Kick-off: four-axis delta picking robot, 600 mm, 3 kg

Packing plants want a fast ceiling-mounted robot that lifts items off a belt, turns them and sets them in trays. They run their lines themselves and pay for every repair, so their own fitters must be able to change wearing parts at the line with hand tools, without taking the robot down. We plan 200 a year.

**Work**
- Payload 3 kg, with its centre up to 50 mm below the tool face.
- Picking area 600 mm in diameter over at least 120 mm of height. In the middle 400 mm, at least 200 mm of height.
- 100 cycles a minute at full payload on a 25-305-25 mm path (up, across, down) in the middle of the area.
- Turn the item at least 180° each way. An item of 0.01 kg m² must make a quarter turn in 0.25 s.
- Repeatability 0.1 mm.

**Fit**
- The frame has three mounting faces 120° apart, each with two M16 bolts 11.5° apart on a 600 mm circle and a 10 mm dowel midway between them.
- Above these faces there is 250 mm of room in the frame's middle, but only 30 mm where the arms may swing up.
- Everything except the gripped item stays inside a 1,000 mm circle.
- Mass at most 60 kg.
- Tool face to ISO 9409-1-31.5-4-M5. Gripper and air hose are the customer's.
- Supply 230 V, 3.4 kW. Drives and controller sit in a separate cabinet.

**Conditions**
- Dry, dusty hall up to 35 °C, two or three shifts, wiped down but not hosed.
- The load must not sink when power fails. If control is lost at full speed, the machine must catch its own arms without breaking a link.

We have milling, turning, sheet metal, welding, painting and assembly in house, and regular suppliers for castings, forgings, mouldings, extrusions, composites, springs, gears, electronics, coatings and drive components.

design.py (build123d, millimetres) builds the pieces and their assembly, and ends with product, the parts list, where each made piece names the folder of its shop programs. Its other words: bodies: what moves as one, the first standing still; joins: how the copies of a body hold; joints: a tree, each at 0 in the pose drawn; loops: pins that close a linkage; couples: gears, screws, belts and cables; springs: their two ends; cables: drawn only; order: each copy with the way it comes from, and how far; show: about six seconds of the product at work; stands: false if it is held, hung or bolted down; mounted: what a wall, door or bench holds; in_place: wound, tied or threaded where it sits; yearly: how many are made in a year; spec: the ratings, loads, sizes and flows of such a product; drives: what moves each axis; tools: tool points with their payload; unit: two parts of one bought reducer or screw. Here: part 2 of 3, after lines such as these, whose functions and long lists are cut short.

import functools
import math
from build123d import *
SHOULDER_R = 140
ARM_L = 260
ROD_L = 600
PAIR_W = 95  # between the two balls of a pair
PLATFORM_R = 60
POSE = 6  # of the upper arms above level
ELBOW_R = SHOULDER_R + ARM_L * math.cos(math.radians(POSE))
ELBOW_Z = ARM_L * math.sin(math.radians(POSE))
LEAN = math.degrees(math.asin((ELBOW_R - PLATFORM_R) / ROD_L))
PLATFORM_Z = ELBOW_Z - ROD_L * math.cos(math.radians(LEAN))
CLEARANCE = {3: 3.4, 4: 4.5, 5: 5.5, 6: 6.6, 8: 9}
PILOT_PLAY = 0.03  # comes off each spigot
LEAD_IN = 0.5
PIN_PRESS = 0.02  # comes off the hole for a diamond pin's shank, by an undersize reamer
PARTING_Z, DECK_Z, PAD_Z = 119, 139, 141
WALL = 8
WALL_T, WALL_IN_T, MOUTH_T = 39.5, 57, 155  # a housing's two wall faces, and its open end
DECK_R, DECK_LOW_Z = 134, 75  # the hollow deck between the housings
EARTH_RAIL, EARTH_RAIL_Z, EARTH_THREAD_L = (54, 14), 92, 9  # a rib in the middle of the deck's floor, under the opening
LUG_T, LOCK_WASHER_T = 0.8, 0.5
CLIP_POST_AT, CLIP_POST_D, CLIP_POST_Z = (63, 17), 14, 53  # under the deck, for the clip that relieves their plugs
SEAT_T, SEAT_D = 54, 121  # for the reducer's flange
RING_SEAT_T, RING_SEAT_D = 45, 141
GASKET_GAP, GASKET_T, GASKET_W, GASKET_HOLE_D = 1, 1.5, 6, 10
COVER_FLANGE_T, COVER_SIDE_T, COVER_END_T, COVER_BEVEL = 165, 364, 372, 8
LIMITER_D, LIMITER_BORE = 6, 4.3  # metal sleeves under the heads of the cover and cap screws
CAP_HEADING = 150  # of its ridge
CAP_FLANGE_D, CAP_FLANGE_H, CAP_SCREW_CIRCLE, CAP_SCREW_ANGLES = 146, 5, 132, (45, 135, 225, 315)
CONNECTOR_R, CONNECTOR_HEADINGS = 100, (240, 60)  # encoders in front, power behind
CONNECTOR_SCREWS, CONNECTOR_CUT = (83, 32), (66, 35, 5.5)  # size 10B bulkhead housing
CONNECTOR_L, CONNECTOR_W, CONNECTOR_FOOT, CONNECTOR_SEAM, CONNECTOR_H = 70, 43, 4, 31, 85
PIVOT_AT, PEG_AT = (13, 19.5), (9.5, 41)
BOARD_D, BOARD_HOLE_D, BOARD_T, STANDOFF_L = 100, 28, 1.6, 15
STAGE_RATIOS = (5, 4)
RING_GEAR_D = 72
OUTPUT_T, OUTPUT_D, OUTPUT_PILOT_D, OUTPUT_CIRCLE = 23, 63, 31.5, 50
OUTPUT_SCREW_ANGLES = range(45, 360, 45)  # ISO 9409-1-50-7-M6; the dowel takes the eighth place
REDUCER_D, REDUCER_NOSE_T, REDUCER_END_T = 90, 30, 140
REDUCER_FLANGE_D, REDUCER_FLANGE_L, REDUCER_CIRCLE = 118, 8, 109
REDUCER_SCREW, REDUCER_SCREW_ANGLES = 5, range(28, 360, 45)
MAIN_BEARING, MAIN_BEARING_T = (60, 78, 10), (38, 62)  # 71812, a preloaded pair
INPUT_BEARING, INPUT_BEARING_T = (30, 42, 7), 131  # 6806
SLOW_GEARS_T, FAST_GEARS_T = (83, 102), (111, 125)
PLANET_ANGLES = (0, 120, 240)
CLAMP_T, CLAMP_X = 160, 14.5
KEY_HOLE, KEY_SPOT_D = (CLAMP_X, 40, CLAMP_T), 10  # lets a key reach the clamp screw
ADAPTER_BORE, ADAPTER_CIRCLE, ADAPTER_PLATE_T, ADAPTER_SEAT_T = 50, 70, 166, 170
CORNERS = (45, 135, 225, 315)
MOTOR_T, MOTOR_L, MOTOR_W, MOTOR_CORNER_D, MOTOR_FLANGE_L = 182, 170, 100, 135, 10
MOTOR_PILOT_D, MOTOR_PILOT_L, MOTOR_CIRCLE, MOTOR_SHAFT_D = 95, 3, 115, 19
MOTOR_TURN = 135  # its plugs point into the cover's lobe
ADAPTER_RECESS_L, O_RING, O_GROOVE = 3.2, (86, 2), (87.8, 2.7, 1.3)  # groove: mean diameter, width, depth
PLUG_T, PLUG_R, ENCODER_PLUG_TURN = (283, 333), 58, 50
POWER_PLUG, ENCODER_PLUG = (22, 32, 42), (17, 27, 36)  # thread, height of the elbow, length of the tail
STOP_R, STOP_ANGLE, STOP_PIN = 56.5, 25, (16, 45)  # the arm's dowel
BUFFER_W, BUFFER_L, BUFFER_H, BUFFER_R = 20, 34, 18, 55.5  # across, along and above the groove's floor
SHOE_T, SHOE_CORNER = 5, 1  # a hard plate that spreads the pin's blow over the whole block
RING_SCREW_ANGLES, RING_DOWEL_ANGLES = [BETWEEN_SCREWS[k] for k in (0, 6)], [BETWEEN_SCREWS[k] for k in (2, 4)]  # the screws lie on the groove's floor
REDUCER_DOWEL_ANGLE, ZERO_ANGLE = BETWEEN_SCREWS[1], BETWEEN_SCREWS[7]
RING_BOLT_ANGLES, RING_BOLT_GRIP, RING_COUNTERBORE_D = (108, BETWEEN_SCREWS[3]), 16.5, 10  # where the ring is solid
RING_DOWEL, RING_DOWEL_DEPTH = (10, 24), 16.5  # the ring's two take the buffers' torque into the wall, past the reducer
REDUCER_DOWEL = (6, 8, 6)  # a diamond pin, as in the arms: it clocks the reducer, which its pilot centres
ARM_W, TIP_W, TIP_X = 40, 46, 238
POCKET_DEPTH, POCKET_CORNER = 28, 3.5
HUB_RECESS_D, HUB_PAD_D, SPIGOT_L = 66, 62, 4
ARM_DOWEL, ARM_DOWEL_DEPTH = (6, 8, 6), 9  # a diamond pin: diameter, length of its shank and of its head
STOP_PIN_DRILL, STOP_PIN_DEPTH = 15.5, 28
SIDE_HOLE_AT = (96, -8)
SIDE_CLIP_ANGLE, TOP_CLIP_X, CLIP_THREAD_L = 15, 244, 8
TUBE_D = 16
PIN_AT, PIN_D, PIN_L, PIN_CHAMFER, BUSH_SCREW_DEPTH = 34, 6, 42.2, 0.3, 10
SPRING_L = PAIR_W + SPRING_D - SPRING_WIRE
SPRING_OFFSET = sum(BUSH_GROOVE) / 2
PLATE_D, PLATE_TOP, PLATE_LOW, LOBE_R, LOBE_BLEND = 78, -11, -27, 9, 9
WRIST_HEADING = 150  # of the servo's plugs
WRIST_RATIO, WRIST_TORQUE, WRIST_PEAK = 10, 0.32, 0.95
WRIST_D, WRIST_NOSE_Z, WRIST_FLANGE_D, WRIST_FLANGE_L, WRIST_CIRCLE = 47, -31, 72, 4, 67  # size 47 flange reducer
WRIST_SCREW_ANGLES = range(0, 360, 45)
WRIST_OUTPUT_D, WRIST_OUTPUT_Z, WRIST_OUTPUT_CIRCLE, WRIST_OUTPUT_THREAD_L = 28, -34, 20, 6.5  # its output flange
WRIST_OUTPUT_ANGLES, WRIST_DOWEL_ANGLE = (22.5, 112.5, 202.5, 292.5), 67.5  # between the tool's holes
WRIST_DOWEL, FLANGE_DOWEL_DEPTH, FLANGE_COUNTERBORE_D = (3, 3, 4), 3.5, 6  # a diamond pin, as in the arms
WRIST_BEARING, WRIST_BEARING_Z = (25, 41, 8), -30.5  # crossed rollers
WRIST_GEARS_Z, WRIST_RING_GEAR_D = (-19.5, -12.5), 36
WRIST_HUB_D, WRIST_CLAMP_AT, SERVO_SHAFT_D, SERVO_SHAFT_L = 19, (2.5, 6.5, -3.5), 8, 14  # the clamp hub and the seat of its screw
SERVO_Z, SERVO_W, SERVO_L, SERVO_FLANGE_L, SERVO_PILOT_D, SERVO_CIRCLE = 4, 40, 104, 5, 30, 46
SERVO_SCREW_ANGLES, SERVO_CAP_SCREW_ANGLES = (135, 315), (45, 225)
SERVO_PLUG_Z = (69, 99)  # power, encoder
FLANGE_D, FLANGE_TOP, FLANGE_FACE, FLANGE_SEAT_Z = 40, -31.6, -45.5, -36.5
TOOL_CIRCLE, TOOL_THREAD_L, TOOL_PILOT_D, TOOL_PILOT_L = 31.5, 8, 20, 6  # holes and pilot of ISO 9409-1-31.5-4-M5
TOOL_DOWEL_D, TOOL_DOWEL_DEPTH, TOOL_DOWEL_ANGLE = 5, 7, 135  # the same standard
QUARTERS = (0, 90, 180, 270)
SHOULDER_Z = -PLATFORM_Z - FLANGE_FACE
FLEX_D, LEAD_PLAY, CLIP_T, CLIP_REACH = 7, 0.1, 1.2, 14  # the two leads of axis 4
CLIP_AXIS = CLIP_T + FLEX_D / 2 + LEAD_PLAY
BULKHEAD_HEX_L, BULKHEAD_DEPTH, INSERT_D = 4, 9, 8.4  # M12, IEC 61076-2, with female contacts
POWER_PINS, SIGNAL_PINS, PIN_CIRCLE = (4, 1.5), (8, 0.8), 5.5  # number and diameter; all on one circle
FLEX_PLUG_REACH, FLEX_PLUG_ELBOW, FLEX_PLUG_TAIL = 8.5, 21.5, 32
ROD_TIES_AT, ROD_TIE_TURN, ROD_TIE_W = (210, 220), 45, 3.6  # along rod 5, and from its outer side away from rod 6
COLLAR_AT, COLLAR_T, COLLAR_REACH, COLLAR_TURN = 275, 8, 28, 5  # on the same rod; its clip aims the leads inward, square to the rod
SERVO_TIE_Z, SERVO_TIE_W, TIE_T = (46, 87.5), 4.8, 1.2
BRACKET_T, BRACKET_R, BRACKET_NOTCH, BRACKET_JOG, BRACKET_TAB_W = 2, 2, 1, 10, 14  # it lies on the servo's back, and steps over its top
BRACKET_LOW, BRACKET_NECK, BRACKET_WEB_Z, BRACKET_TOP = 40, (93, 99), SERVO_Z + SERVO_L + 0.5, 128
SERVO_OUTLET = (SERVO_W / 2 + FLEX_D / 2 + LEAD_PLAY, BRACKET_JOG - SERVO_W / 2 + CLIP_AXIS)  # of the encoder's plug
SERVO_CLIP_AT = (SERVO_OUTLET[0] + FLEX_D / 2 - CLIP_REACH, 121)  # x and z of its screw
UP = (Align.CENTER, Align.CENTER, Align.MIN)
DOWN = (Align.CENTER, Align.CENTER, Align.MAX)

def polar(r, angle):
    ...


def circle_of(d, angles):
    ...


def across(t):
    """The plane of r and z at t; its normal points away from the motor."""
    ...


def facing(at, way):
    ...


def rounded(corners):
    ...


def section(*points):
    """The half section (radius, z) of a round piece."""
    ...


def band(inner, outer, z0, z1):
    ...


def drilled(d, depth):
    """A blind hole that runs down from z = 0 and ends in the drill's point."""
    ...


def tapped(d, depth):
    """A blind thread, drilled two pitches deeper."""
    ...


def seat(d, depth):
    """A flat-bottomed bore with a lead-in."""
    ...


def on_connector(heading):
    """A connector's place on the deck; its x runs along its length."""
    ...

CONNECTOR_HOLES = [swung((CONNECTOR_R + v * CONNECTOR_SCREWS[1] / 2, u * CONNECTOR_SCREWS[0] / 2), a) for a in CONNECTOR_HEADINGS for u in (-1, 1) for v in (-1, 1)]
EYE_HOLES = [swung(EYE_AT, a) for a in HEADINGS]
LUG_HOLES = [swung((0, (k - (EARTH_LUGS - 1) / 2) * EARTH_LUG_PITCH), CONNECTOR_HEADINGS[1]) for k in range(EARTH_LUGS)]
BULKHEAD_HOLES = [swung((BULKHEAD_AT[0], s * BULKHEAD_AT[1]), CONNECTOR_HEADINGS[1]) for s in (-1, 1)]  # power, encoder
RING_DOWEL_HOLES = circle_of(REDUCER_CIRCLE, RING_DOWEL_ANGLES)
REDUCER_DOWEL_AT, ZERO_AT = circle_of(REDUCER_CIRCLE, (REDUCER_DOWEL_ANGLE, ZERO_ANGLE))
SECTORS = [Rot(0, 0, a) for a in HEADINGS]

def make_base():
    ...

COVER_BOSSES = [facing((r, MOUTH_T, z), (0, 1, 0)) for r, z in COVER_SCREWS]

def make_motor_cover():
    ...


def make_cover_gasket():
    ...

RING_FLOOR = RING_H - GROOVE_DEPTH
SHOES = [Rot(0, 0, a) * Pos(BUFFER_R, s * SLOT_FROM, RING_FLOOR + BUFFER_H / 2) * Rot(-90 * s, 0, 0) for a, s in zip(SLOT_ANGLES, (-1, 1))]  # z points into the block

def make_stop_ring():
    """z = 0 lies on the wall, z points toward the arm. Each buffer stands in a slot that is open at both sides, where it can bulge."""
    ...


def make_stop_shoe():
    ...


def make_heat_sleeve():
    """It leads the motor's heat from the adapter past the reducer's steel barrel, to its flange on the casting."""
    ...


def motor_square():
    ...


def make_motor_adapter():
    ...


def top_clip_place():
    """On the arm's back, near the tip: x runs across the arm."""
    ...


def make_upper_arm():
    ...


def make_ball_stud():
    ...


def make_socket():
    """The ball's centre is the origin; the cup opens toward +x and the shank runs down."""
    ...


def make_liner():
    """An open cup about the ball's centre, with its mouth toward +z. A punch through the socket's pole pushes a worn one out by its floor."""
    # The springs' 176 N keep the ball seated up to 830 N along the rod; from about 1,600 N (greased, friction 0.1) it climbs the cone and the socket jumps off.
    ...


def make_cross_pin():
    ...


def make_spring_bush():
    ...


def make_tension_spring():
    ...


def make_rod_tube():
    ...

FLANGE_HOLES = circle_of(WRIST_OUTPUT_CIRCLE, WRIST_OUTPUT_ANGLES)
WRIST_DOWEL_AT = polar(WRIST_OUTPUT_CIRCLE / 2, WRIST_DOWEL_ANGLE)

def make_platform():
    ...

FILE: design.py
def make_tool_flange():
    with BuildPart() as flange:
        revolve(band(0, FLANGE_D, FLANGE_FACE, FLANGE_TOP), Axis.Z)
        chamfer(flange.edges().filter_by(GeomType.CIRCLE), LEAD_IN)
        with Locations((0, 0, FLANGE_TOP)):
            add(seat(WRIST_OUTPUT_D, FLANGE_TOP - WRIST_OUTPUT_Z), mode=Mode.SUBTRACT)
        with Locations(*[facing((*p, FLANGE_FACE), (0, 0, -1)) for p in FLANGE_HOLES]):  # the heads lie below the floor of the tool's pilot
            CounterBoreHole(CLEARANCE[3] / 2, FLANGE_COUNTERBORE_D / 2, FLANGE_SEAT_Z - FLANGE_FACE)
        with Locations((*WRIST_DOWEL_AT, WRIST_OUTPUT_Z)):
            add(drilled(WRIST_DOWEL[0] - PIN_PRESS, FLANGE_DOWEL_DEPTH), mode=Mode.SUBTRACT)
        with Locations(facing((0, 0, FLANGE_FACE), (0, 0, -1))):
            add(seat(TOOL_PILOT_D, TOOL_PILOT_L), mode=Mode.SUBTRACT)
        with Locations(*[facing((*p, FLANGE_FACE), (0, 0, -1)) for p in circle_of(TOOL_CIRCLE, QUARTERS)]):
            add(tapped(5, TOOL_THREAD_L), mode=Mode.SUBTRACT)
        with Locations(facing((*polar(TOOL_CIRCLE / 2, TOOL_DOWEL_ANGLE), FLANGE_FACE), (0, 0, -1))):
            add(drilled(TOOL_DOWEL_D, TOOL_DOWEL_DEPTH), mode=Mode.SUBTRACT)
    return flange.part


def bracket_outline(top):
    """The bracket from behind, with a notch at each side for each tie."""
    half, tab = SERVO_W / 2, SERVO_W / 2 - BRACKET_TAB_W
    with BuildSketch() as outline:
        add(rounded([(-half, BRACKET_LOW, 2), (half, BRACKET_LOW, 2), (half, top, 3), (tab, top, 3), (tab, BRACKET_NECK[1], 2), (-half, BRACKET_NECK[0], 2)]))
        with Locations(*[(s * half, z) for s in (-1, 1) for z in SERVO_TIE_Z]):
            Rectangle(2 * BRACKET_NOTCH, SERVO_TIE_W + 0.4, mode=Mode.SUBTRACT)
    return outline.sketch


def make_lead_bracket():
    """It is strapped to the servo, and holds the clip at the foot of the platform's loop straight over the two plugs."""
    back, face, web, t = -SERVO_W / 2, BRACKET_JOG - SERVO_W / 2, BRACKET_WEB_Z, BRACKET_T
    inner, outer = BRACKET_R, BRACKET_R + t
    with BuildPart() as bracket:
        extrude(Plane.YZ * rounded([(back - t, BRACKET_LOW, 0), (back, BRACKET_LOW, 0), (back, web, inner), (face, web, outer), (face, BRACKET_TOP, 0),
                                    (face - t, BRACKET_TOP, 0), (face - t, web + t, inner), (back - t, web + t, outer)]), SERVO_W, both=True)
        extrude(across(0) * bracket_outline(BRACKET_TOP), SERVO_W, both=True, mode=Mode.INTERSECT)
        with Locations(across(face)):
            with Locations(SERVO_CLIP_AT):
                Hole(CLEARANCE[4] / 2)
    return bracket.part


# ---------------------------------------------------------------- bought: arm reducer (z = t); gears are drawn at their pitch circles

def ball_bearing(bore, outer, width):
    mean, ball = (bore + outer) / 4, 0.16 * (outer - bore)
    with BuildPart() as bearing:
        with BuildSketch(Plane.XZ):
            with Locations((mean, width / 2)):
                Rectangle((outer - bore) / 2, width)
                Rectangle(1.2 * ball, width, mode=Mode.SUBTRACT)
                Circle(ball)
        revolve(axis=Axis.Z)
    return bearing.part


def stage(ring, ratio):
    """Sun, planet and planet circle diameters of a planetary stage."""
    sun = ring / (ratio - 1)
    return sun, (ring - sun) / 2, (ring + sun) / 2


FAST_SUN, FAST_PLANET, FAST_CIRCLE = stage(RING_GEAR_D, STAGE_RATIOS[0])
SLOW_SUN, SLOW_PLANET, SLOW_CIRCLE = stage(RING_GEAR_D, STAGE_RATIOS[1])
WRIST_SUN, WRIST_PLANET, WRIST_PLANET_CIRCLE = stage(WRIST_RING_GEAR_D, WRIST_RATIO)
MESH = 0.2  # between pitch circles as drawn


def make_reducer_housing():
    r, flange, race, ring = (REDUCER_D - PILOT_PLAY) / 2, REDUCER_FLANGE_D / 2, MAIN_BEARING[1] / 2, RING_GEAR_D / 2
    first, second = MAIN_BEARING_T
    spigot, back = (ADAPTER_BORE - PILOT_PLAY) / 2, INPUT_BEARING[1] / 2
    with BuildPart() as housing:
        revolve(section((race, REDUCER_NOSE_T), (r - 1, REDUCER_NOSE_T), (r, REDUCER_NOSE_T + 1), (r, SEAT_T), (flange, SEAT_T), (flange, SEAT_T + REDUCER_FLANGE_L),
                        (r, SEAT_T + REDUCER_FLANGE_L), (r, REDUCER_END_T), (spigot, REDUCER_END_T), (spigot, REDUCER_END_T + 3), (spigot - 1, REDUCER_END_T + 4), (back, REDUCER_END_T + 4),
                        (back, INPUT_BEARING_T), (back - 2, INPUT_BEARING_T), (back - 2, 127), (ring, 127), (ring, second + 11), (race, second + 11), (race, second), (race - 2, second),
                        (race - 2, first + MAIN_BEARING[2]), (race, first + MAIN_BEARING[2])), Axis.Z)
        with Locations(*[(*p, SEAT_T) for p in circle_of(REDUCER_CIRCLE, [MOTOR_TURN - a for a in REDUCER_SCREW_ANGLES])]):
            Cylinder(CLEARANCE[REDUCER_SCREW] / 2, REDUCER_FLANGE_L, align=UP, mode=Mode.SUBTRACT)
        with Locations((*polar(REDUCER_CIRCLE / 2, MOTOR_TURN - REDUCER_DOWEL_ANGLE), SEAT_T)):
            Cylinder((REDUCER_DOWEL[0] + PILOT_PLAY) / 2, REDUCER_FLANGE_L, align=UP, mode=Mode.SUBTRACT)
        with Locations(*[(*p, REDUCER_END_T) for p in circle_of(ADAPTER_CIRCLE, CORNERS)]):
            Hole(3, 12)
    return housing.part


def make_reducer_output():
    journal, carrier = MAIN_BEARING[0] / 2, SLOW_GEARS_T[0] - 1
    behind = MAIN_BEARING_T[1] + MAIN_BEARING[2]
    with BuildPart() as output:
        revolve(section((0, OUTPUT_T), (OUTPUT_D / 2, OUTPUT_T), (OUTPUT_D / 2, MAIN_BEARING_T[0]), (journal, MAIN_BEARING_T[0]), (journal, behind), (journal + 2.5, behind), (journal + 2.5, carrier), (0, carrier)), Axis.Z)
        with Locations(*[(*p, carrier) for p in circle_of(SLOW_CIRCLE, PLANET_ANGLES)]):
            Cylinder(6, SLOW_GEARS_T[1] - carrier, align=UP)
        with Locations(facing((0, 0, OUTPUT_T), (0, 0, -1))):
            add(seat(OUTPUT_PILOT_D, SPIGOT_L + 1), mode=Mode.SUBTRACT)
        with Locations(*[(*p, OUTPUT_T) for p in circle_of(OUTPUT_CIRCLE, OUTPUT_SCREW_ANGLES)]):
            Cylinder(3, 13, align=UP, mode=Mode.SUBTRACT)
        with Locations((OUTPUT_CIRCLE / 2, 0, OUTPUT_T)):
            Cylinder(ARM_DOWEL[0] / 2, 7, align=UP, mode=Mode.SUBTRACT)
    return output.part


def make_reducer_carrier():
    """The first stage's carrier with the second stage's sun."""
    with BuildPart() as carrier:
        revolve(band(0, SLOW_SUN - MESH, SLOW_GEARS_T[0], SLOW_GEARS_T[1] + 1), Axis.Z)
        revolve(band(0, FAST_CIRCLE + 16, SLOW_GEARS_T[1] + 1, FAST_GEARS_T[0] - 1), Axis.Z)
        with Locations(*[(*p, FAST_GEARS_T[0] - 1) for p in circle_of(FAST_CIRCLE, PLANET_ANGLES)]):
            Cylinder(5, FAST_GEARS_T[1] - FAST_GEARS_T[0] + 1, align=UP)
    return carrier.part


def make_slow_planet():
    with BuildPart() as planet:
        revolve(band(12, SLOW_PLANET - MESH, *SLOW_GEARS_T), Axis.Z)
    return planet.part


def make_fast_planet():
    with BuildPart() as planet:
        revolve(band(10, FAST_PLANET - MESH, *FAST_GEARS_T), Axis.Z)
    return planet.part


def make_reducer_input():
    """The first sun with its slit clamp hub."""
    sun, shaft, bore, end = (FAST_SUN - MESH) / 2, INPUT_BEARING[0] / 2, MOTOR_SHAFT_D / 2, MOTOR_T - 10
    with BuildPart() as hub:
        revolve(section((0, FAST_GEARS_T[0]), (sun, FAST_GEARS_T[0]), (sun, 128), (shaft, 128), (shaft, 146), (20.5, 146), (20.5, end), (bore + LEAD_IN, end), (bore, end - LEAD_IN), (bore, 140), (0, 140)), Axis.Z)
        with Locations((0, 0, 150)):
            Box(25, 1.5, 30, align=(Align.MIN, Align.CENTER, Align.MIN), mode=Mode.SUBTRACT)
        with Locations((0, 0, 144)):  # keyway, DIN 6885
            Box(12.3, 6, 30, align=(Align.MAX, Align.CENTER, Align.MIN), mode=Mode.SUBTRACT)
        with Locations(facing((CLAMP_X, 6, CLAMP_T), (0, 1, 0))):
            Cylinder(4.5, 20, align=UP, mode=Mode.SUBTRACT)
            Cylinder(CLEARANCE[5] / 2, 6, align=DOWN, mode=Mode.SUBTRACT)
            Cylinder(2.5, 30, align=DOWN, mode=Mode.SUBTRACT)
    return hub.part


def make_main_bearing():
    return ball_bearing(*MAIN_BEARING)


def make_input_bearing():
    return ball_bearing(*INPUT_BEARING)


def make_lip_seal():
    lip, case, z = OUTPUT_D / 2, MAIN_BEARING[1] / 2, REDUCER_NOSE_T
    with BuildPart() as seal:
        revolve(section((lip + 1, z), (case, z), (case, z + 7), (case - 1.5, z + 7), (case - 1.5, z + 1.5), (lip + 2.5, z + 1.5), (lip + 2.5, z + 6), (lip, z + 5)), Axis.Z)
    return seal.part


# ---------------------------------------------------------------- bought: arm servo (z = 0 at its flange)

def make_motor_housing():
    with BuildSketch() as frame:
        add(motor_square())
        with Locations(*circle_of(MOTOR_CORNER_D - 10, CORNERS)):  # grooves in which a key reaches the screws
            Circle(13, mode=Mode.SUBTRACT)
    with BuildPart() as housing:
        extrude(motor_square(), MOTOR_FLANGE_L)
        extrude(Plane.XY.offset(MOTOR_FLANGE_L) * frame.sketch, 120)
        revolve(section((0, -MOTOR_PILOT_L), (MOTOR_PILOT_D / 2 - LEAD_IN, -MOTOR_PILOT_L), ((MOTOR_PILOT_D - PILOT_PLAY) / 2, LEAD_IN - MOTOR_PILOT_L), ((MOTOR_PILOT_D - PILOT_PLAY) / 2, 0), (0, 0)), Axis.Z)
        revolve(section((0, 130), (44, 130), (44, MOTOR_L - 4), (40, MOTOR_L), (0, MOTOR_L)), Axis.Z)  # encoder cap
        for t, (d, *_) in zip(PLUG_T, (POWER_PLUG, ENCODER_PLUG)):  # two circular sockets, of different sizes
            with Locations(facing((PLUG_R, 0, t - MOTOR_T), (1, 0, 0))):
                Box(d + 8, d + 8, 22, align=DOWN)
                Cylinder(d / 2, 12, align=UP)
        revolve(section((0, -4), (11, -4), (11, 2), (23.5, 2), (23.5, 18), (45, 18), (45, 118), (17.5, 118), (17.5, 129), (9, 129), (9, 132), (41, 132), (41, MOTOR_L - 3), (0, MOTOR_L - 3)), Axis.Z, mode=Mode.SUBTRACT)
        with Locations(*circle_of(MOTOR_CIRCLE, CORNERS)):
            Cylinder(CLEARANCE[8] / 2, MOTOR_FLANGE_L, align=UP, mode=Mode.SUBTRACT)
    return housing.part


def make_motor_stator():
    with BuildPart() as stator:
        revolve(section((28, 20), (41, 20), (41, 30), (45, 30), (45, 75), (41, 75), (41, 85), (28, 85), (28, 75), (25.5, 75), (25.5, 30), (28, 30)), Axis.Z)
    return stator.part


def make_motor_rotor():
    """Shaft, key, magnets, brake disc and encoder disc."""
    r = (MOTOR_SHAFT_D - PILOT_PLAY) / 2
    with BuildPart() as rotor:
        revolve(section((0, -40), (r - 1, -40), (r, -39), (r, 0), (10, 0), (10, 16), (13, 16), (13, 30), (25, 30), (25, 75), (10, 75), (10, 92), (32, 92), (32, 95), (10, 95), (10, 118),
                        (7.5, 118), (7.5, 140), (4, 140), (4, 144), (16, 144), (16, 145), (0, 145)), Axis.Z)
        with Locations((0, 0, -36)):
            Box(12, 5.98, 25, align=(Align.MAX, Align.CENTER, Align.MIN))
    return rotor.part


def make_motor_brake():
    with BuildPart() as brake:
        revolve(section((14, 88), (41, 88), (41, 118), (14, 118), (14, 95.1), (34, 95.1), (34, 91.9), (14, 91.9)), Axis.Z)
    return brake.part


def make_motor_encoder():
    with BuildPart() as encoder:
        revolve(section((10, 132), (24, 132), (24, 156), (0, 156), (0, 146), (18, 146), (18, 143), (10, 143)), Axis.Z)
    return encoder.part


def make_front_bearing():
    return ball_bearing(20, 47, 14)


def make_rear_bearing():
    return ball_bearing(15, 35, 11)


def angled_plug(d, elbow, tail):
    """It screws on along z, and its lead leaves along x."""
    r = d / 2
    with BuildPart() as plug:
        revolve(section((r, 1), (r + 3, 1), (r + 3, 16), (r, 18), (r, elbow), (0, elbow), (0, 12), (r, 12)), Axis.Z)
        with Locations(facing((0, 0, elbow), (1, 0, 0))):
            Sphere(r + 0.5)
            Cylinder(r - 1, tail - 10, align=UP)
            Cylinder(r - 3, tail, align=UP)
    return plug.part


def make_motor_plug():
    return angled_plug(*POWER_PLUG)


def make_encoder_plug():
    return angled_plug(*ENCODER_PLUG)


# ---------------------------------------------------------------- bought: axis 4 (z from the plane of the balls)

WRIST_BEARING_TOP = WRIST_BEARING_Z + WRIST_BEARING[2]
WRIST_CLAMP, WRIST_KEY_HOLE = facing(WRIST_CLAMP_AT, (1, 0, 0)), facing(((SERVO_W + 5) / 2, *WRIST_CLAMP_AT[1:]), (1, 0, 0))


def make_wrist_housing():
    ring, room = WRIST_RING_GEAR_D / 2, WRIST_HUB_D / 2 + 2
    r, top, race = (WRIST_D - PILOT_PLAY) / 2, PLATE_TOP + WRIST_FLANGE_L, WRIST_BEARING[1] / 2
    with BuildPart() as housing:
        revolve(section((0, WRIST_NOSE_Z), (r - LEAD_IN, WRIST_NOSE_Z), (r, WRIST_NOSE_Z + LEAD_IN), (r, PLATE_TOP), (WRIST_FLANGE_D / 2, PLATE_TOP), (WRIST_FLANGE_D / 2, top), (0, top)), Axis.Z)
        with BuildSketch(Plane.XY.offset(top)):
            RectangleRounded(SERVO_W + 5, SERVO_W + 5, 8)
        extrude(amount=SERVO_Z - top)
        revolve(section((0, WRIST_NOSE_Z), (race, WRIST_NOSE_Z), (race, WRIST_BEARING_TOP), (ring, WRIST_BEARING_TOP), (ring, WRIST_GEARS_Z[1] + 0.5), (room, WRIST_GEARS_Z[1] + 0.5),
                        (room, SERVO_Z), (0, SERVO_Z)), Axis.Z, mode=Mode.SUBTRACT)
        with Locations(WRIST_KEY_HOLE):  # lets a key reach the clamp screw
            Cylinder(2, SERVO_W / 2, align=DOWN, mode=Mode.SUBTRACT)
        with Locations((0, 0, SERVO_Z)):
            add(seat(SERVO_PILOT_D, 3), mode=Mode.SUBTRACT)
            with Locations(*circle_of(SERVO_CIRCLE, SERVO_SCREW_ANGLES)):
                Hole(2, 9)
        with Locations(*circle_of(WRIST_CIRCLE, WRIST_SCREW_ANGLES)):
            Hole(CLEARANCE[3] / 2)
    return housing.part


def make_wrist_output():
    r, journal = (WRIST_OUTPUT_D - PILOT_PLAY) / 2, (WRIST_BEARING[0] - PILOT_PLAY) / 2
    with BuildPart() as output:
        revolve(section((0, WRIST_OUTPUT_Z), (r - 0.3, WRIST_OUTPUT_Z), (r, WRIST_OUTPUT_Z + 0.3), (r, WRIST_NOSE_Z), (journal + 1, WRIST_BEARING_Z), (journal, WRIST_BEARING_Z),
                        (journal, WRIST_BEARING_TOP), (13.5, WRIST_BEARING_TOP), (13.5, WRIST_GEARS_Z[0] - 0.5), (0, WRIST_GEARS_Z[0] - 0.5)), Axis.Z)
        with Locations(*[(*p, WRIST_GEARS_Z[0] - 0.5) for p in circle_of(WRIST_PLANET_CIRCLE, PLANET_ANGLES)]):
            Cylinder(2.5, WRIST_GEARS_Z[1] - WRIST_GEARS_Z[0] + 0.5, align=UP)
        with Locations(*[(*p, WRIST_OUTPUT_Z) for p in FLANGE_HOLES]):
            Cylinder(1.5, WRIST_OUTPUT_THREAD_L, align=UP, mode=Mode.SUBTRACT)
        with Locations((*WRIST_DOWEL_AT, WRIST_OUTPUT_Z)):
            Cylinder(1.5, 5.5, align=UP, mode=Mode.SUBTRACT)
    return output.part


def make_wrist_planet():
    with BuildPart() as planet:
        revolve(band(5, WRIST_PLANET - MESH, *WRIST_GEARS_Z), Axis.Z)
    return planet.part


def make_wrist_sun():
    """The sun with its slit clamp hub."""
    sun, r, bore = (WRIST_SUN - MESH) / 2, WRIST_HUB_D / 2, SERVO_SHAFT_D / 2
    low, floor, top = WRIST_GEARS_Z[1] + 0.8, SERVO_Z - SERVO_SHAFT_L - 0.5, SERVO_Z - 3.5
    with BuildPart() as hub:
        revolve(section((0, WRIST_GEARS_Z[0]), (sun, WRIST_GEARS_Z[0]), (sun, low), (r, low), (r, top), (bore + 0.3, top), (bore, top - 0.3), (bore, floor), (0, floor)), Axis.Z)
        with Locations((0, 0, top)):
            Box(0.8, r, 9.5, align=(Align.CENTER, Align.MIN, Align.MAX), mode=Mode.SUBTRACT)
        with Locations(WRIST_CLAMP):
            Cylinder(2.85, r, align=UP, mode=Mode.SUBTRACT)
            Cylinder(CLEARANCE[3] / 2, WRIST_CLAMP_AT[0], align=DOWN, mode=Mode.SUBTRACT)
            Cylinder(1.5, 2 * r, align=DOWN, mode=Mode.SUBTRACT)
    return hub.part


def make_wrist_bearing():
    """C 3.1 kN, C0 2.8 kN, 46 N m of tilt; 3 kg at 5 g, 50 under the flange, load it with 10 N m, or 0.8 kN in all."""
    bore, outer, width = WRIST_BEARING
    with BuildPart() as bearing:
        with BuildSketch(Plane.XZ):
            with Locations(((bore + outer) / 4, width / 2)):
                Rectangle((outer - bore) / 2, width)
                Rectangle(1.2, width, mode=Mode.SUBTRACT)
                Rectangle(3, 3, rotation=45)
        revolve(axis=Axis.Z)
    return bearing.part


def make_servo_housing():
    """z = 0 at its flange; the sockets face +x."""
    with BuildSketch() as frame:
        RectangleRounded(SERVO_W, SERVO_W, 3)
        with Locations(*circle_of(SERVO_CIRCLE + 4, SERVO_SCREW_ANGLES)):
            Circle(5.8, mode=Mode.SUBTRACT)
    with BuildPart() as housing:
        with BuildSketch():
            RectangleRounded(SERVO_W, SERVO_W, 3)
        extrude(amount=SERVO_FLANGE_L)
        extrude(Plane.XY.offset(SERVO_FLANGE_L) * frame.sketch, SERVO_L - SERVO_FLANGE_L - 2)
        with BuildSketch(Plane.XY.offset(SERVO_L - 2)):
            RegularPolygon(SERVO_W / 2 - 1, 8, major_radius=False, rotation=22.5)
        extrude(amount=2, taper=20)
        with Locations(*[(*p, SERVO_L - 5.5) for p in circle_of(SERVO_CIRCLE, SERVO_CAP_SCREW_ANGLES)]):  # notches, and in them the heads of the cap's screws
            Cylinder(5, 6, align=UP, mode=Mode.SUBTRACT)
            Cylinder(2.5, 2, align=UP)
        with BuildSketch(*[Plane.XY.offset(z) for z in (15, 26, 47)]):  # seams between shields, stack and cap
            Rectangle(2 * SERVO_W, 2 * SERVO_W)
            Rectangle(SERVO_W - 0.8, SERVO_W - 0.8, mode=Mode.SUBTRACT)
        extrude(amount=0.6, mode=Mode.SUBTRACT)
        revolve(band(0, SERVO_PILOT_D - PILOT_PLAY, -2.5, 0), Axis.Z)
        with Locations((SERVO_W / 2 - 1, 0, SERVO_PLUG_Z[0] - SERVO_Z)):
            Box(11, 16, 20, align=(Align.MIN, Align.CENTER, Align.CENTER))
            Box(4, 20, 26, align=(Align.MIN, Align.CENTER, Align.CENTER))
            with Locations(*[(4, y, z) for y in (-8, 8) for z in (-7, 7)]):  # grooves for the plug's latch
                Box(8, 1.6, 1, align=(Align.MIN, Align.CENTER, Align.CENTER), mode=Mode.SUBTRACT)
        with Locations((SERVO_W / 2 - 1, 0, SERVO_PLUG_Z[1] - SERVO_Z)):
            Box(5, 26, 12, align=(Align.MIN, Align.CENTER, Align.CENTER))
        with Locations((*SERVO_OUTLET, SERVO_PLUG_Z[1] - SERVO_Z + 1)):
            Cylinder(FLEX_D / 2, 5, align=UP)
        revolve(section((0, -3), (4.5, -3), (4.5, 1), (11, 1), (11, 9), (18, 9), (18, 66), (8, 66), (8, 71), (4, 71), (4, 74), (17, 74), (17, SERVO_L - 3), (0, SERVO_L - 3)), Axis.Z, mode=Mode.SUBTRACT)
        with Locations(*circle_of(SERVO_CIRCLE, SERVO_SCREW_ANGLES)):
            Cylinder(CLEARANCE[4] / 2, SERVO_FLANGE_L, align=UP, mode=Mode.SUBTRACT)
    return housing.part


def make_servo_stator():
    with BuildPart() as stator:
        revolve(section((11, 12), (16, 12), (16, 19), (18, 19), (18, 55), (16, 55), (16, 62), (11, 62), (11, 55), (9.4, 55), (9.4, 19), (11, 19)), Axis.Z)
    return stator.part


def make_servo_rotor():
    r = (SERVO_SHAFT_D - PILOT_PLAY) / 2
    with BuildPart() as rotor:
        revolve(section((0, -SERVO_SHAFT_L), (r - 0.3, -SERVO_SHAFT_L), (r, 0.3 - SERVO_SHAFT_L), (r, 8), (5.5, 8), (5.5, 19), (9, 19), (9, 55), (4, 55), (4, 66), (2.5, 66), (2.5, 82), (11, 82), (11, 83), (0, 83)), Axis.Z)
    return rotor.part


def make_servo_encoder():
    with BuildPart() as encoder:
        revolve(section((5, 74), (15, 74), (15, 94), (0, 94), (0, 84), (12, 84), (12, 81), (5, 81)), Axis.Z)
    return encoder.part


def make_servo_front_bearing():
    return ball_bearing(8, 22, 7)


def make_servo_rear_bearing():
    return ball_bearing(5, 16, 5)

# ---------------------------------------------------------------- bought: connectors and fittings

def make_connector_housing():
    with BuildPart() as housing:
        with BuildSketch():
            RectangleRounded(CONNECTOR_SCREWS[0] + 10, CONNECTOR_W, 4)
        extrude(amount=CONNECTOR_FOOT)
        with BuildSketch():
            RectangleRounded(CONNECTOR_L, CONNECTOR_W - 0.4, 3)
        extrude(amount=CONNECTOR_SEAM)
        with Locations(*[facing((s * PIVOT_AT[0], 0, PIVOT_AT[1]), (0, 1, 0)) for s in (-1, 1)]):
            Cylinder(2, CONNECTOR_W + 9)
            with Locations(*[(0, 0, s * (CONNECTOR_W / 2 + 2.8)) for s in (-1, 1)]):
                Cylinder(3.8, 1.4)
        with BuildSketch():
            RectangleRounded(CONNECTOR_L - 6, CONNECTOR_W - 8, 2)
        extrude(amount=CONNECTOR_SEAM, mode=Mode.SUBTRACT)
        with GridLocations(*CONNECTOR_SCREWS, 2, 2):
            Hole(CLEARANCE[4] / 2)
    return housing.part


def insert_with(columns, rows, pitch, contact):
    with BuildPart() as insert:
        with Locations((0, 0, 8)):
            Box(CONNECTOR_L - 16, CONNECTOR_W - 12, 34, align=UP)
        with Locations((0, 0, CONNECTOR_SEAM - 6)):
            Box(CONNECTOR_L - 6, CONNECTOR_W - 16, 3, align=UP)
        with Locations((0, 0, 42)):
            with GridLocations(*pitch, columns, rows):
                Hole(contact / 2, 10)
    return insert.part


def make_connector_insert():
    return insert_with(6, 3, (7, 7), 2.6)


def make_power_insert():
    return insert_with(3, 4, (14.7, 7), 4)


def make_connector_hood():
    half = CONNECTOR_L / 2
    with BuildPart() as hood:
        with BuildSketch(Plane.XZ):
            Polygon((-half, CONNECTOR_SEAM), (half, CONNECTOR_SEAM), (half - 0.5, 48), (half - 6, CONNECTOR_H), (6 - half, CONNECTOR_H), (0.5 - half, 48), align=None)
        extrude(amount=CONNECTOR_W / 2, both=True)
        with BuildSketch(Plane.YZ):
            with Locations((0, CONNECTOR_SEAM)):
                Trapezoid(CONNECTOR_W - 0.4, CONNECTOR_H - CONNECTOR_SEAM + 1, 86.5, align=(Align.CENTER, Align.MIN))
        extrude(amount=CONNECTOR_L, both=True, mode=Mode.INTERSECT)
        fillet([e for e in hood.edges() if e.center().Z > CONNECTOR_SEAM + 1 and abs(e.center().Z - 48) > 1], 1.5)
        for s in (-1, 1):  # the swellings of the top and side cable entries
            with Locations((0, s * 7.5, CONNECTOR_H - 0.1)):
                Cylinder(14, 15, align=DOWN)
            with Locations(facing((half - 4.5, s * 8.5, 62), (1, 0, 0))):
                Cylinder(14, 14, align=DOWN)
        with Locations(*[facing((s * PEG_AT[0], 0, PEG_AT[1]), (0, 1, 0)) for s in (-1, 1)]):
            Cylinder(4, CONNECTOR_W + 5)
        with Locations((0, 0, CONNECTOR_SEAM)):
            Box(CONNECTOR_L - 12, CONNECTOR_W - 10, 20, align=UP, mode=Mode.SUBTRACT)
            Box(CONNECTOR_L - 18, CONNECTOR_W - 12, CONNECTOR_H - CONNECTOR_SEAM - 4, align=UP, mode=Mode.SUBTRACT)
        with Locations((0, 0, CONNECTOR_H)):  # M25 entry of the cabinet's cable
            Hole(12.5, 5)
    return hood.part


def make_connector_lever():
    cheek, bridge = CONNECTOR_W / 2 + 0.4, CONNECTOR_L / 2 + 1.2
    with BuildPart() as lever:
        outline = rounded([(5, 21, 5), (13, 10, 5), (bridge + 1.5, 28, 0), (bridge + 1.5, 41, 0), (21, 48, 2), (11, 42, 0), (15, 37, 3), (14, 31, 6)])
        extrude(across(0) * outline, cheek + 1.5, both=True)
        with Locations((bridge, 0, 0)):
            Box(CONNECTOR_L, 2 * cheek, 200, align=(Align.MAX, Align.CENTER, Align.CENTER), mode=Mode.SUBTRACT)
        with BuildSketch(Plane.XY.offset(40)):  # finger tab
            with Locations((bridge, 0)):
                RectangleRounded(15, 24, 5, align=(Align.MIN, Align.CENTER))
        extrude(amount=1.6)
        with Locations(facing((PIVOT_AT[0], 0, PIVOT_AT[1]), (0, 1, 0))):
            Hole(2.05)
        with Locations(facing((PEG_AT[0], 0, PEG_AT[1]), (0, 1, 0))):
            Hole(4)
    return lever.part


def make_eyebolt():
    """DIN 580 M12."""
    with BuildPart() as bolt:
        revolve(section((0, -20.5), (5, -20.5), (6, -19.5), (6, 0), (15, 0), (15, 4.5), (3.4, 10), (0, 10)), Axis.Z)
        with Locations(Location((0, 0, 26), (90, 0, 0))):
            Torus(21, 6)
    return bolt.part


def pin_places(count):
    return circle_of(PIN_CIRCLE, [360 * k / count for k in range(count)])


def bulkhead_socket(count, pin, key_angle):
    """M12, IEC 61076-2: its M16 x 1.5 thread points to -z. It is the supply's half, so its contacts lie touch-proof in an insert, whose keyway lets only its own plug in."""
    floor, face = BULKHEAD_HEX_L - BULKHEAD_DEPTH, BULKHEAD_HEX_L - 0.5
    with BuildPart() as socket:
        with BuildSketch():
            RegularPolygon(9.5, 6, major_radius=False)
            Circle(6, mode=Mode.SUBTRACT)
        extrude(amount=BULKHEAD_HEX_L)
        revolve(section((0, -WALL), (7.2, -WALL), (8, 0.8 - WALL), (8, 0), (6, 0), (6, floor), (INSERT_D / 2, floor), (INSERT_D / 2, face), (0, face)), Axis.Z)
        with Locations((0, 0, floor)):
            with Locations(*pin_places(count)):
                Cylinder(pin / 2 + 0.1, BULKHEAD_DEPTH, align=UP, mode=Mode.SUBTRACT)
            with Locations(polar(INSERT_D / 2, key_angle)):
                Cylinder(0.5, BULKHEAD_DEPTH, align=UP, mode=Mode.SUBTRACT)
    return socket.part


def make_power_socket():
    return bulkhead_socket(*POWER_PINS, 45)


def make_signal_socket():
    return bulkhead_socket(*SIGNAL_PINS, 112.5)


def flex_plug(count, pin):
    """The half with the pins. Its ring screws into a bulkhead socket, whose origin it shares, and its lead leaves along x."""
    face, tip, cup = BULKHEAD_HEX_L, BULKHEAD_HEX_L - FLEX_PLUG_REACH, INSERT_D / 2 + 0.15
    with BuildPart() as plug:
        revolve(section((cup, tip), (5.6, tip), (6, tip + 0.4), (6, face), (10, face), (10, face + 5.5), (9, face + 6), (9, FLEX_PLUG_ELBOW), (0, FLEX_PLUG_ELBOW), (0, face), (cup, face)), Axis.Z)
        with Locations(*[(*p, face) for p in pin_places(count)]):
            Cylinder(pin / 2, FLEX_PLUG_REACH - 1.5, align=DOWN)
        with Locations(facing((0, 0, FLEX_PLUG_ELBOW), (1, 0, 0))):
            Sphere(9.5)
            Cylinder(8.5, FLEX_PLUG_TAIL - 10, align=UP)
            Cylinder(7, FLEX_PLUG_TAIL, align=UP)
    return plug.part


def make_power_plug():
    return flex_plug(*POWER_PINS)


def make_signal_plug():
    return flex_plug(*SIGNAL_PINS)


def lead_bundle(x, y, turn=0):
    """The two leads of axis 4, side by side on x, y."""
    with BuildSketch() as bundle:
        with Locations(Pos(x, y) * Rot(0, 0, turn)):
            SlotCenterToCenter(FLEX_D, FLEX_D + 2 * LEAD_PLAY, rotation=90)
    return bundle.sketch


def make_cable_clip():
    """Drawn as it closes on the leads. Its screw is at the origin; the leads run along y."""
    bundle = lead_bundle(-CLIP_REACH, CLIP_AXIS, 90)
    with BuildSketch() as strap:
        offset(bundle, CLIP_T)
        with Locations((-CLIP_REACH, 0)):
            Rectangle(CLIP_REACH + 5, 2 * CLIP_T, align=Align.MIN)
        add(bundle, mode=Mode.SUBTRACT)
    with BuildPart() as clip:
        extrude(Plane.XZ * strap.sketch, 5, both=True)
        Hole(2.2)
    return clip.part


def tie_round(held, width, head):
    """A cable tie, drawn tight round what it holds."""
    with BuildSketch() as hull:
        add(held)
        make_hull()
    with BuildPart() as tie:
        with BuildSketch():
            offset(hull.sketch, TIE_T)
            with Locations(head):
                Rectangle(3.6, 5)
            add(hull.sketch, mode=Mode.SUBTRACT)
        extrude(amount=width / 2, both=True)
    return tie.part


def make_cable_tie():
    """Round the tube and the leads that lie on its +x side."""
    out = TUBE_D / 2 + FLEX_D / 2
    return tie_round([Circle(TUBE_D / 2), lead_bundle(out, 0)], ROD_TIE_W, (out + FLEX_D / 2 + 1.9, 0))


def make_servo_tie():
    """Round the servo and the bracket on its back."""
    with BuildSketch() as held:
        RectangleRounded(SERVO_W, SERVO_W, 3)
        with Locations((0, -(SERVO_W + BRACKET_T) / 2)):
            Rectangle(SERVO_W - 2 * BRACKET_NOTCH, BRACKET_T)
    return tie_round(held.sketch, SERVO_TIE_W, Pos(0, -SERVO_W / 2 - BRACKET_T - 1.8) * Rot(0, 0, 90))


def make_earth_lug():
    with BuildPart() as lug:
        with BuildSketch():
            Circle(4)
            Rectangle(9, 4, align=(Align.MIN, Align.CENTER))
            Circle(2.15, mode=Mode.SUBTRACT)
        extrude(amount=LUG_T)
        with Locations(facing((8, 0, 2.4), (1, 0, 0))):
            Cylinder(2.3, 10, align=UP)
    return lug.part


def make_lock_washer():
    """DIN 6797 A, M4, drawn pressed flat."""
    with BuildPart() as washer:
        with BuildSketch():
            Circle(4)
            with PolarLocations(4, 8):
                Rectangle(1.8, 1.2, mode=Mode.SUBTRACT)
            Circle(2.15, mode=Mode.SUBTRACT)
        extrude(amount=LOCK_WASHER_T)
    return washer.part


def make_standoff():
    with BuildPart() as standoff:
        with BuildSketch():
            RegularPolygon(2.75, 6, major_radius=False)
        extrude(amount=STANDOFF_L)
        Cylinder(1.5, 6, align=DOWN)
        with Locations((0, 0, STANDOFF_L)):
            Hole(1.5, 6)
    return standoff.part


def make_buffer():
    with BuildPart() as buffer:
        Box(BUFFER_W, BUFFER_H, BUFFER_L, align=UP)
    return buffer.part


def make_limiter(length):
    with BuildPart() as sleeve:
        revolve(band(LIMITER_BORE, LIMITER_D, 0, length), Axis.Z)
    return sleeve.part


def make_o_ring():
    with BuildPart() as ring:
        Torus((O_RING[0] + O_RING[1]) / 2, O_RING[1] / 2)
    return ring.part


def make_earth_washer():
    with BuildPart() as washer:
        revolve(band(6.4, 12, 0, 1.6), Axis.Z)
    return washer.part


def make_dowel(d, length):
    with BuildPart() as dowel:
        Cylinder(d / 2, length, align=UP)
        chamfer(dowel.edges().filter_by(GeomType.CIRCLE), d / 10)
    return dowel.part


def make_diamond_pin(d, shank, head):
    """The shank lies below z = 0. The head bears only on two lands, at +y and -y, so it clocks a piece that a pilot centres."""
    r, land, width = (d - PILOT_PLAY) / 2, 0.3 * d, 0.8 * d
    with BuildPart() as pin:
        revolve(section((0, -shank), (0.4 * d, -shank), (d / 2, 0.1 * d - shank), (d / 2, 0), (r, 0), (r, head - LEAD_IN), (r - LEAD_IN, head), (0, head)), Axis.Z)
        with BuildSketch():
            Circle(d)
            Polygon((width / 2, 0), (land / 2, r), (-land / 2, r), (-width / 2, 0), (-land / 2, -r), (land / 2, -r), align=None, mode=Mode.SUBTRACT)
        extrude(amount=head, mode=Mode.SUBTRACT)
    return pin.part


def make_cap_screw(d, length):
    """ISO 4762."""
    head, key = {3: (5.5, 2.5), 4: (7, 3), 5: (8.5, 4), 6: (10, 5), 8: (13, 6)}[d]
    with BuildPart() as screw:
        revolve(section((0, -length), (0.38 * d, -length), (d / 2, 0.12 * d - length), (d / 2, 0), (head / 2, 0), (head / 2, 0.9 * d), (head / 2 - 0.1 * d, d), (0, d)), Axis.Z)
        with BuildSketch(Plane.XY.offset(d)):
            RegularPolygon(key / 2, 6, major_radius=False)
        extrude(amount=-0.55 * d, mode=Mode.SUBTRACT)
    return screw.part


def make_button_screw(d, length):
    """ISO 7380."""
    head, high, key = {4: (7.6, 2.2, 2.5), 5: (9.5, 2.75, 3), 6: (10.5, 3.3, 4)}[d]
    with BuildPart() as screw:
        with BuildSketch(Plane.XZ):
            with BuildLine():
                Polyline((0.4 * d, high), (0, high), (0, -length), (0.38 * d, -length), (d / 2, 0.12 * d - length), (d / 2, 0), (head / 2, 0), (head / 2, 0.15 * high))
                RadiusArc((head / 2, 0.15 * high), (0.4 * d, high), -0.6 * head)
            make_face()
        revolve(axis=Axis.Z)
        with BuildSketch(Plane.XY.offset(high)):
            RegularPolygon(key / 2, 6, major_radius=False)
        extrude(amount=-0.6 * high, mode=Mode.SUBTRACT)
    return screw.part


def make_lock_nut(d):
    """ISO 10511."""
    flats, hexagon, high = {3: (5.5, 2.4, 4), 4: (7, 2.9, 5)}[d]
    with BuildPart() as nut:
        with BuildSketch():
            RegularPolygon(flats / 2, 6, major_radius=False)
        extrude(amount=hexagon)
        revolve(section((0, hexagon), (flats / 2 - 0.15, hexagon), (0.4 * flats, high), (0, high)), Axis.Z)
        Hole(d / 2)
    return nut.part


def make_set_screw(d, length):
    """ISO 4026."""
    with BuildPart() as screw:
        Cylinder(d / 2, length, align=DOWN)
        chamfer(screw.edges().filter_by(GeomType.CIRCLE), 0.12 * d)
        with BuildSketch():
            RegularPolygon(d / 4, 6, major_radius=False)
        extrude(amount=-d / 2, mode=Mode.SUBTRACT)
    return screw.part


# ---------------------------------------------------------------- places

BASE = Pos(0, 0, SHOULDER_Z)
FRAMES = [BASE * s for s in SECTORS]
SHOULDERS = [f * Pos(SHOULDER_R, 0, 0) for f in FRAMES]
ARMS = [s * Rot(0, -POSE, 0) for s in SHOULDERS]
OUTPUTS = [a * Rot(-90, 0, 0) for a in ARMS]  # z = t
DRIVES = [s * Rot(0, -MOTOR_TURN, 0) * Rot(-90, 0, 0) for s in SHOULDERS]  # z = t, x toward the plugs
MOTORS = [d * Pos(0, 0, MOTOR_T) for d in DRIVES]
RINGS = [s * across(RING_SEAT_T).location for s in SHOULDERS]
PLUGS = [d * Pos(PLUG_R, 0, t) * Rot(0, 90, 0) * Rot(0, 0, a) for d in DRIVES for t, a in zip(PLUG_T, (0, ENCODER_PLUG_TURN))]
SIDES = [(i, s) for i in range(3) for s in (-1, 1)]
RODS = [FRAMES[i] * Pos(ELBOW_R, s * PAIR_W / 2, ELBOW_Z) * Rot(0, LEAN, 0) * Rot(0, 0, -90 * s) for i, s in SIDES]  # x toward the other rod
SOCKETS = [r * end for r in RODS for end in (Pos(), Pos(0, 0, -ROD_L) * Rot(180, 0, 0))]
PINS = [s * Pos(0, 0, -PIN_AT) * Rot(90, 0, 0) for s in SOCKETS]
BUSHES = [p * Rot(a, 0, 0) for p in PINS for a in (0, 180)]
SPRINGS = [RODS[2 * i] * Pos((PAIR_W - SPRING_L) / 2, s * SPRING_OFFSET, -z) * Rot(0, 90, 0) for i in range(3) for z in (PIN_AT, ROD_L - PIN_AT) for s in (-1, 1)]
PLATFORM = BASE * Pos(0, 0, PLATFORM_Z)
STUDS = [ARMS[i] * facing((ARM_L, s * PAIR_W / 2, 0), (0, s, 0)) for i, s in SIDES] + [PLATFORM * SECTORS[i] * facing((PLATFORM_R, s * PAIR_W / 2, 0), (0, s, 0)) for i, s in SIDES]
WRIST = PLATFORM * Rot(0, 0, WRIST_HEADING)
SERVO = WRIST * Pos(0, 0, SERVO_Z)
DECK = BASE * Pos(0, 0, DECK_Z)
CAP = DECK * Rot(0, 0, CAP_HEADING)
BOARD = DECK * Pos(0, 0, STANDOFF_L)
CONNECTORS = [BASE * on_connector(a) for a in CONNECTOR_HEADINGS]
BULKHEADS = [BASE * Pos(*p, DECK_LOW_Z) * Rot(0, 0, CONNECTOR_HEADINGS[1]) * Rot(180, 0, 0) for p in BULKHEAD_HOLES]
LUGS = [BASE * Pos(*p, EARTH_RAIL_Z) * Rot(0, 0, CONNECTOR_HEADINGS[1]) for p in LUG_HOLES]
TIES = [RODS[4] * Pos(0, 0, -z) * Rot(0, 0, -90 - ROD_TIE_TURN) for z in ROD_TIES_AT]
COLLAR = RODS[4] * Pos(0, 0, -COLLAR_AT) * Rot(0, 0, COLLAR_TURN)
BASE_CLIP = BASE * Rot(0, 0, CONNECTOR_HEADINGS[1]) * Plane((*CLIP_POST_AT, CLIP_POST_Z), (0, 1, 0), (0, 0, -1)).location
SIDE_CLIP = ARMS[2] * Plane((SIDE_HOLE_AT[0], -ARM_W / 2, SIDE_HOLE_AT[1]), (0, 0, -1), (0, -1, 0)).location * Rot(0, 0, SIDE_CLIP_ANGLE)
TOP_CLIP = ARMS[2] * top_clip_place().location
ROD_CLIP = COLLAR * Pos(0, COLLAR_REACH) * Rot(0, 0, -COLLAR_TURN)
SERVO_CLIP = WRIST * Plane((SERVO_CLIP_AT[0], BRACKET_JOG - SERVO_W / 2, SERVO_CLIP_AT[1]), (-1, 0, 0), (0, 1, 0)).location
CLIPS = [BASE_CLIP, SIDE_CLIP, TOP_CLIP, ROD_CLIP, SERVO_CLIP]
FLIP = Rot(180, 0, 0)

if __name__ == "__main__":
    cover, cover_gasket, stop_ring, adapter, arm = make_motor_cover(), make_cover_gasket(), make_stop_ring(), make_motor_adapter(), make_upper_arm()
    stud, socket, liner, pin, bush, spring, tube = make_ball_stud(), make_socket(), make_liner(), make_cross_pin(), make_spring_bush(), make_tension_spring(), make_rod_tube()
    reducer_housing, reducer_output, reducer_carrier, reducer_input = make_reducer_housing(), make_reducer_output(), make_reducer_carrier(), make_reducer_input()
    slow_planet, fast_planet, main_bearing, input_bearing, lip_seal = make_slow_planet(), make_fast_planet(), make_main_bearing(), make_input_bearing(), make_lip_seal()
    motor_housing, stator, rotor, brake, encoder = make_motor_housing(), make_motor_stator(), make_motor_rotor(), make_motor_brake(), make_motor_encoder()
    front_bearing, rear_bearing, plug, encoder_plug, wrist_planet = make_front_bearing(), make_rear_bearing(), make_motor_plug(), make_encoder_plug(), make_wrist_planet()
    connector, hood, lever, lug, lock_washer = make_connector_housing(), make_connector_hood(), make_connector_lever(), make_earth_lug(), make_lock_washer()
    heat_sleeve, ring_dowel, ring_screw = make_heat_sleeve(), make_dowel(*RING_DOWEL), make_button_screw(REDUCER_SCREW, 12)
    stop_shoe, reducer_dowel, ring_bolt = make_stop_shoe(), make_diamond_pin(*REDUCER_DOWEL), make_cap_screw(REDUCER_SCREW, 25)
    cover_limiter, cap_limiter = make_limiter(COVER_FLANGE_T - MOUTH_T), make_limiter(CAP_FLANGE_H)
    eyebolt, buffer, o_ring, standoff, nut = make_eyebolt(), make_buffer(), make_o_ring(), make_standoff(), make_lock_nut(3)
    clip, tie, servo_tie = make_cable_clip(), make_cable_tie(), make_servo_tie()
    arm_dowel, stop_pin, key_plug, bush_screw = make_diamond_pin(*ARM_DOWEL), make_dowel(*STOP_PIN), make_set_screw(6, 8), make_button_screw(4, 8)
    reducer_screw, arm_screw, adapter_screw, motor_screw, clamp_screw = (make_cap_screw(*s) for s in ((REDUCER_SCREW, 16), (6, 25), (6, 40), (8, 25), (5, 16)))
    cover_screw, short_screw, clip_screw, board_screw, platform_screw, flange_screw = (make_cap_screw(*s) for s in ((4, 20), (4, 12), (4, 8), (3, 6), (3, 25), (3, 8)))
    assembly = Compound(children=[
        BASE * make_base(),  # Base-1
        *[BASE * Pos(*p, DECK_Z) * s * eyebolt for p, s in zip(EYE_HOLES, SECTORS)],  # Eyebolt
        *[r * stop_ring for r in RINGS],  # Stop ring
        *[r * s * Pos(0, 0, SHOE_T) * buffer for r in RINGS for s in SHOES],  # Stop buffer
        *[r * s * stop_shoe for r in RINGS for s in SHOES],  # Stop shoe
        *[r * Pos(*p, RING_DOWEL_DEPTH - 1 - RING_DOWEL[1]) * ring_dowel for r in RINGS for p in RING_DOWEL_HOLES],  # Ring dowel
        *[r * Pos(*REDUCER_DOWEL_AT, RING_SEAT_T - SEAT_T) * Rot(0, 0, REDUCER_DOWEL_ANGLE) * FLIP * reducer_dowel for r in RINGS],  # Reducer dowel
        *[d * reducer_housing for d in DRIVES],  # Reducer housing
        *[o * reducer_output for o in OUTPUTS],  # Reducer output
        *[d * reducer_carrier for d in DRIVES],  # Reducer carrier
        *[d * reducer_input for d in DRIVES],  # Reducer input
        *[d * facing((CLAMP_X, 6, CLAMP_T), (0, 1, 0)) * clamp_screw for d in DRIVES],  # Clamp screw
        *[o * Pos(*p) * slow_planet for o in OUTPUTS for p in circle_of(SLOW_CIRCLE, PLANET_ANGLES)],  # Slow planet
        *[d * Pos(*p) * fast_planet for d in DRIVES for p in circle_of(FAST_CIRCLE, PLANET_ANGLES)],  # Fast planet
        *[d * Pos(0, 0, t) * main_bearing for d in DRIVES for t in MAIN_BEARING_T],  # Main bearing
        *[d * Pos(0, 0, INPUT_BEARING_T) * input_bearing for d in DRIVES],  # Input bearing
        *[d * lip_seal for d in DRIVES],  # Lip seal
        *[s * facing((r, SEAT_T + REDUCER_FLANGE_L, z), (0, 1, 0)) * reducer_screw for s in SHOULDERS for r, z in circle_of(REDUCER_CIRCLE, REDUCER_SCREW_ANGLES)],  # Reducer screw
        *[r * Pos(*p, RING_FLOOR) * ring_screw for r in RINGS for p in circle_of(REDUCER_CIRCLE, RING_SCREW_ANGLES)],  # Ring screw
        *[r * Pos(*p, RING_BOLT_GRIP) * ring_bolt for r in RINGS for p in circle_of(REDUCER_CIRCLE, RING_BOLT_ANGLES)],  # Ring bolt
        *[d * heat_sleeve for d in DRIVES],  # Heat sleeve
        *[d * adapter for d in DRIVES],  # Motor adapter
        *[d * Pos(*p, ADAPTER_SEAT_T) * adapter_screw for d in DRIVES for p in circle_of(ADAPTER_CIRCLE, CORNERS)],  # Adapter screw
        *[d * facing(KEY_HOLE, (0, 1, 0)) * key_plug for d in DRIVES],  # Key plug
        *[m * Pos(0, 0, -(MOTOR_PILOT_L + ADAPTER_RECESS_L + O_GROOVE[2]) / 2) * o_ring for m in MOTORS],  # O-ring
        *[m * motor_housing for m in MOTORS],  # Motor housing
        *[m * stator for m in MOTORS],  # Motor stator
        *[m * rotor for m in MOTORS],  # Motor rotor
        *[m * brake for m in MOTORS],  # Motor brake
        *[m * encoder for m in MOTORS],  # Motor encoder
        *[m * Pos(0, 0, 2) * front_bearing for m in MOTORS],  # Front bearing
        *[m * Pos(0, 0, 118) * rear_bearing for m in MOTORS],  # Rear bearing
        *[m * Pos(*p, MOTOR_FLANGE_L) * motor_screw for m in MOTORS for p in circle_of(MOTOR_CIRCLE, CORNERS)],  # Motor screw
        *[p * plug for p in PLUGS[::2]],  # Motor plug
        *[p * encoder_plug for p in PLUGS[1::2]],  # Encoder plug
        *[f * across(MOUTH_T + GASKET_T).location * cover_gasket for f in FRAMES],  # Cover gasket
        *[f * cover for f in FRAMES],  # Motor cover
        *[f * b * cover_limiter for f in FRAMES for b in COVER_BOSSES],  # Cover sleeve
        *[f * b * Pos(0, 0, COVER_FLANGE_T - MOUTH_T) * cover_screw for f in FRAMES for b in COVER_BOSSES],  # Cover screw
        *[a * arm for a in ARMS],  # Upper arm
        *[o * Pos(OUTPUT_CIRCLE / 2, 0, OUTPUT_T) * arm_dowel for o in OUTPUTS],  # Arm dowel
        *[o * Pos(*polar(STOP_R, -STOP_ANGLE), ARM_W / 2 - STOP_PIN_DEPTH + 1) * stop_pin for o in OUTPUTS],  # Stop pin
        *[o * Pos(*p, POCKET_DEPTH - ARM_W / 2) * FLIP * arm_screw for o in OUTPUTS for p in circle_of(OUTPUT_CIRCLE, OUTPUT_SCREW_ANGLES)],  # Arm screw
        *[s * stud for s in STUDS],  # Ball stud
        *[r * tube for r in RODS],  # Rod tube
        *[s * socket for s in SOCKETS],  # Socket
        *[s * Rot(0, 90, 0) * liner for s in SOCKETS],  # Liner
        *[p * pin for p in PINS],  # Cross pin
        *[b * bush for b in BUSHES],  # Spring bush
        *[b * Pos(0, 0, PIN_L / 2) * bush_screw for b in BUSHES],  # Bush screw
        *[s * spring for s in SPRINGS],  # Tension spring
        PLATFORM * make_platform(),  # Platform-1
        WRIST * make_wrist_housing(),  # Wrist housing-1
        WRIST * make_wrist_output(),  # Wrist output-1
        WRIST * make_wrist_sun(),  # Wrist sun-1
        WRIST * WRIST_CLAMP * flange_screw,  # Wrist clamp screw-1
        WRIST * WRIST_KEY_HOLE * make_set_screw(4, 5),  # Wrist key plug-1
        *[WRIST * Pos(*p) * wrist_planet for p in circle_of(WRIST_PLANET_CIRCLE, PLANET_ANGLES)],  # Wrist planet
        WRIST * Pos(0, 0, WRIST_BEARING_Z) * make_wrist_bearing(),  # Wrist bearing-1
        *[WRIST * Pos(*p, PLATE_LOW) * FLIP * platform_screw for p in circle_of(WRIST_CIRCLE, WRIST_SCREW_ANGLES)],  # Platform screw
        *[WRIST * Rot(0, 0, a) * Pos(WRIST_CIRCLE / 2, 0, PLATE_TOP + WRIST_FLANGE_L) * Rot(0, 0, 30) * nut for a in WRIST_SCREW_ANGLES],  # Platform nut
        SERVO * make_servo_housing(),  # Servo housing-1
        SERVO * make_servo_stator(),  # Servo stator-1
        SERVO * make_servo_rotor(),  # Servo rotor-1
        SERVO * make_servo_encoder(),  # Servo encoder-1
        SERVO * Pos(0, 0, 1) * make_servo_front_bearing(),  # Servo front bearing-1
        SERVO * Pos(0, 0, 66) * make_servo_rear_bearing(),  # Servo rear bearing-1
        WRIST * make_tool_flange(),  # Tool flange-1
        WRIST * Pos(*WRIST_DOWEL_AT, WRIST_OUTPUT_Z) * Rot(0, 0, WRIST_DOWEL_ANGLE) * make_diamond_pin(*WRIST_DOWEL),  # Flange dowel-1
        *[WRIST * Pos(*p, FLANGE_SEAT_Z) * FLIP * flange_screw for p in FLANGE_HOLES],  # Flange screw
        *[c * connector for c in CONNECTORS],  # Connector housing
        CONNECTORS[0] * make_connector_insert(),  # Connector insert-1
        CONNECTORS[1] * make_power_insert(),  # Power insert-1
        *[c * hood for c in CONNECTORS],  # Connector hood
        *[c * Rot(0, 0, a) * lever for c in CONNECTORS for a in (0, 180)],  # Connector lever
        *[DECK * Pos(*p, CONNECTOR_FOOT) * short_screw for p in CONNECTOR_HOLES],  # Short screw
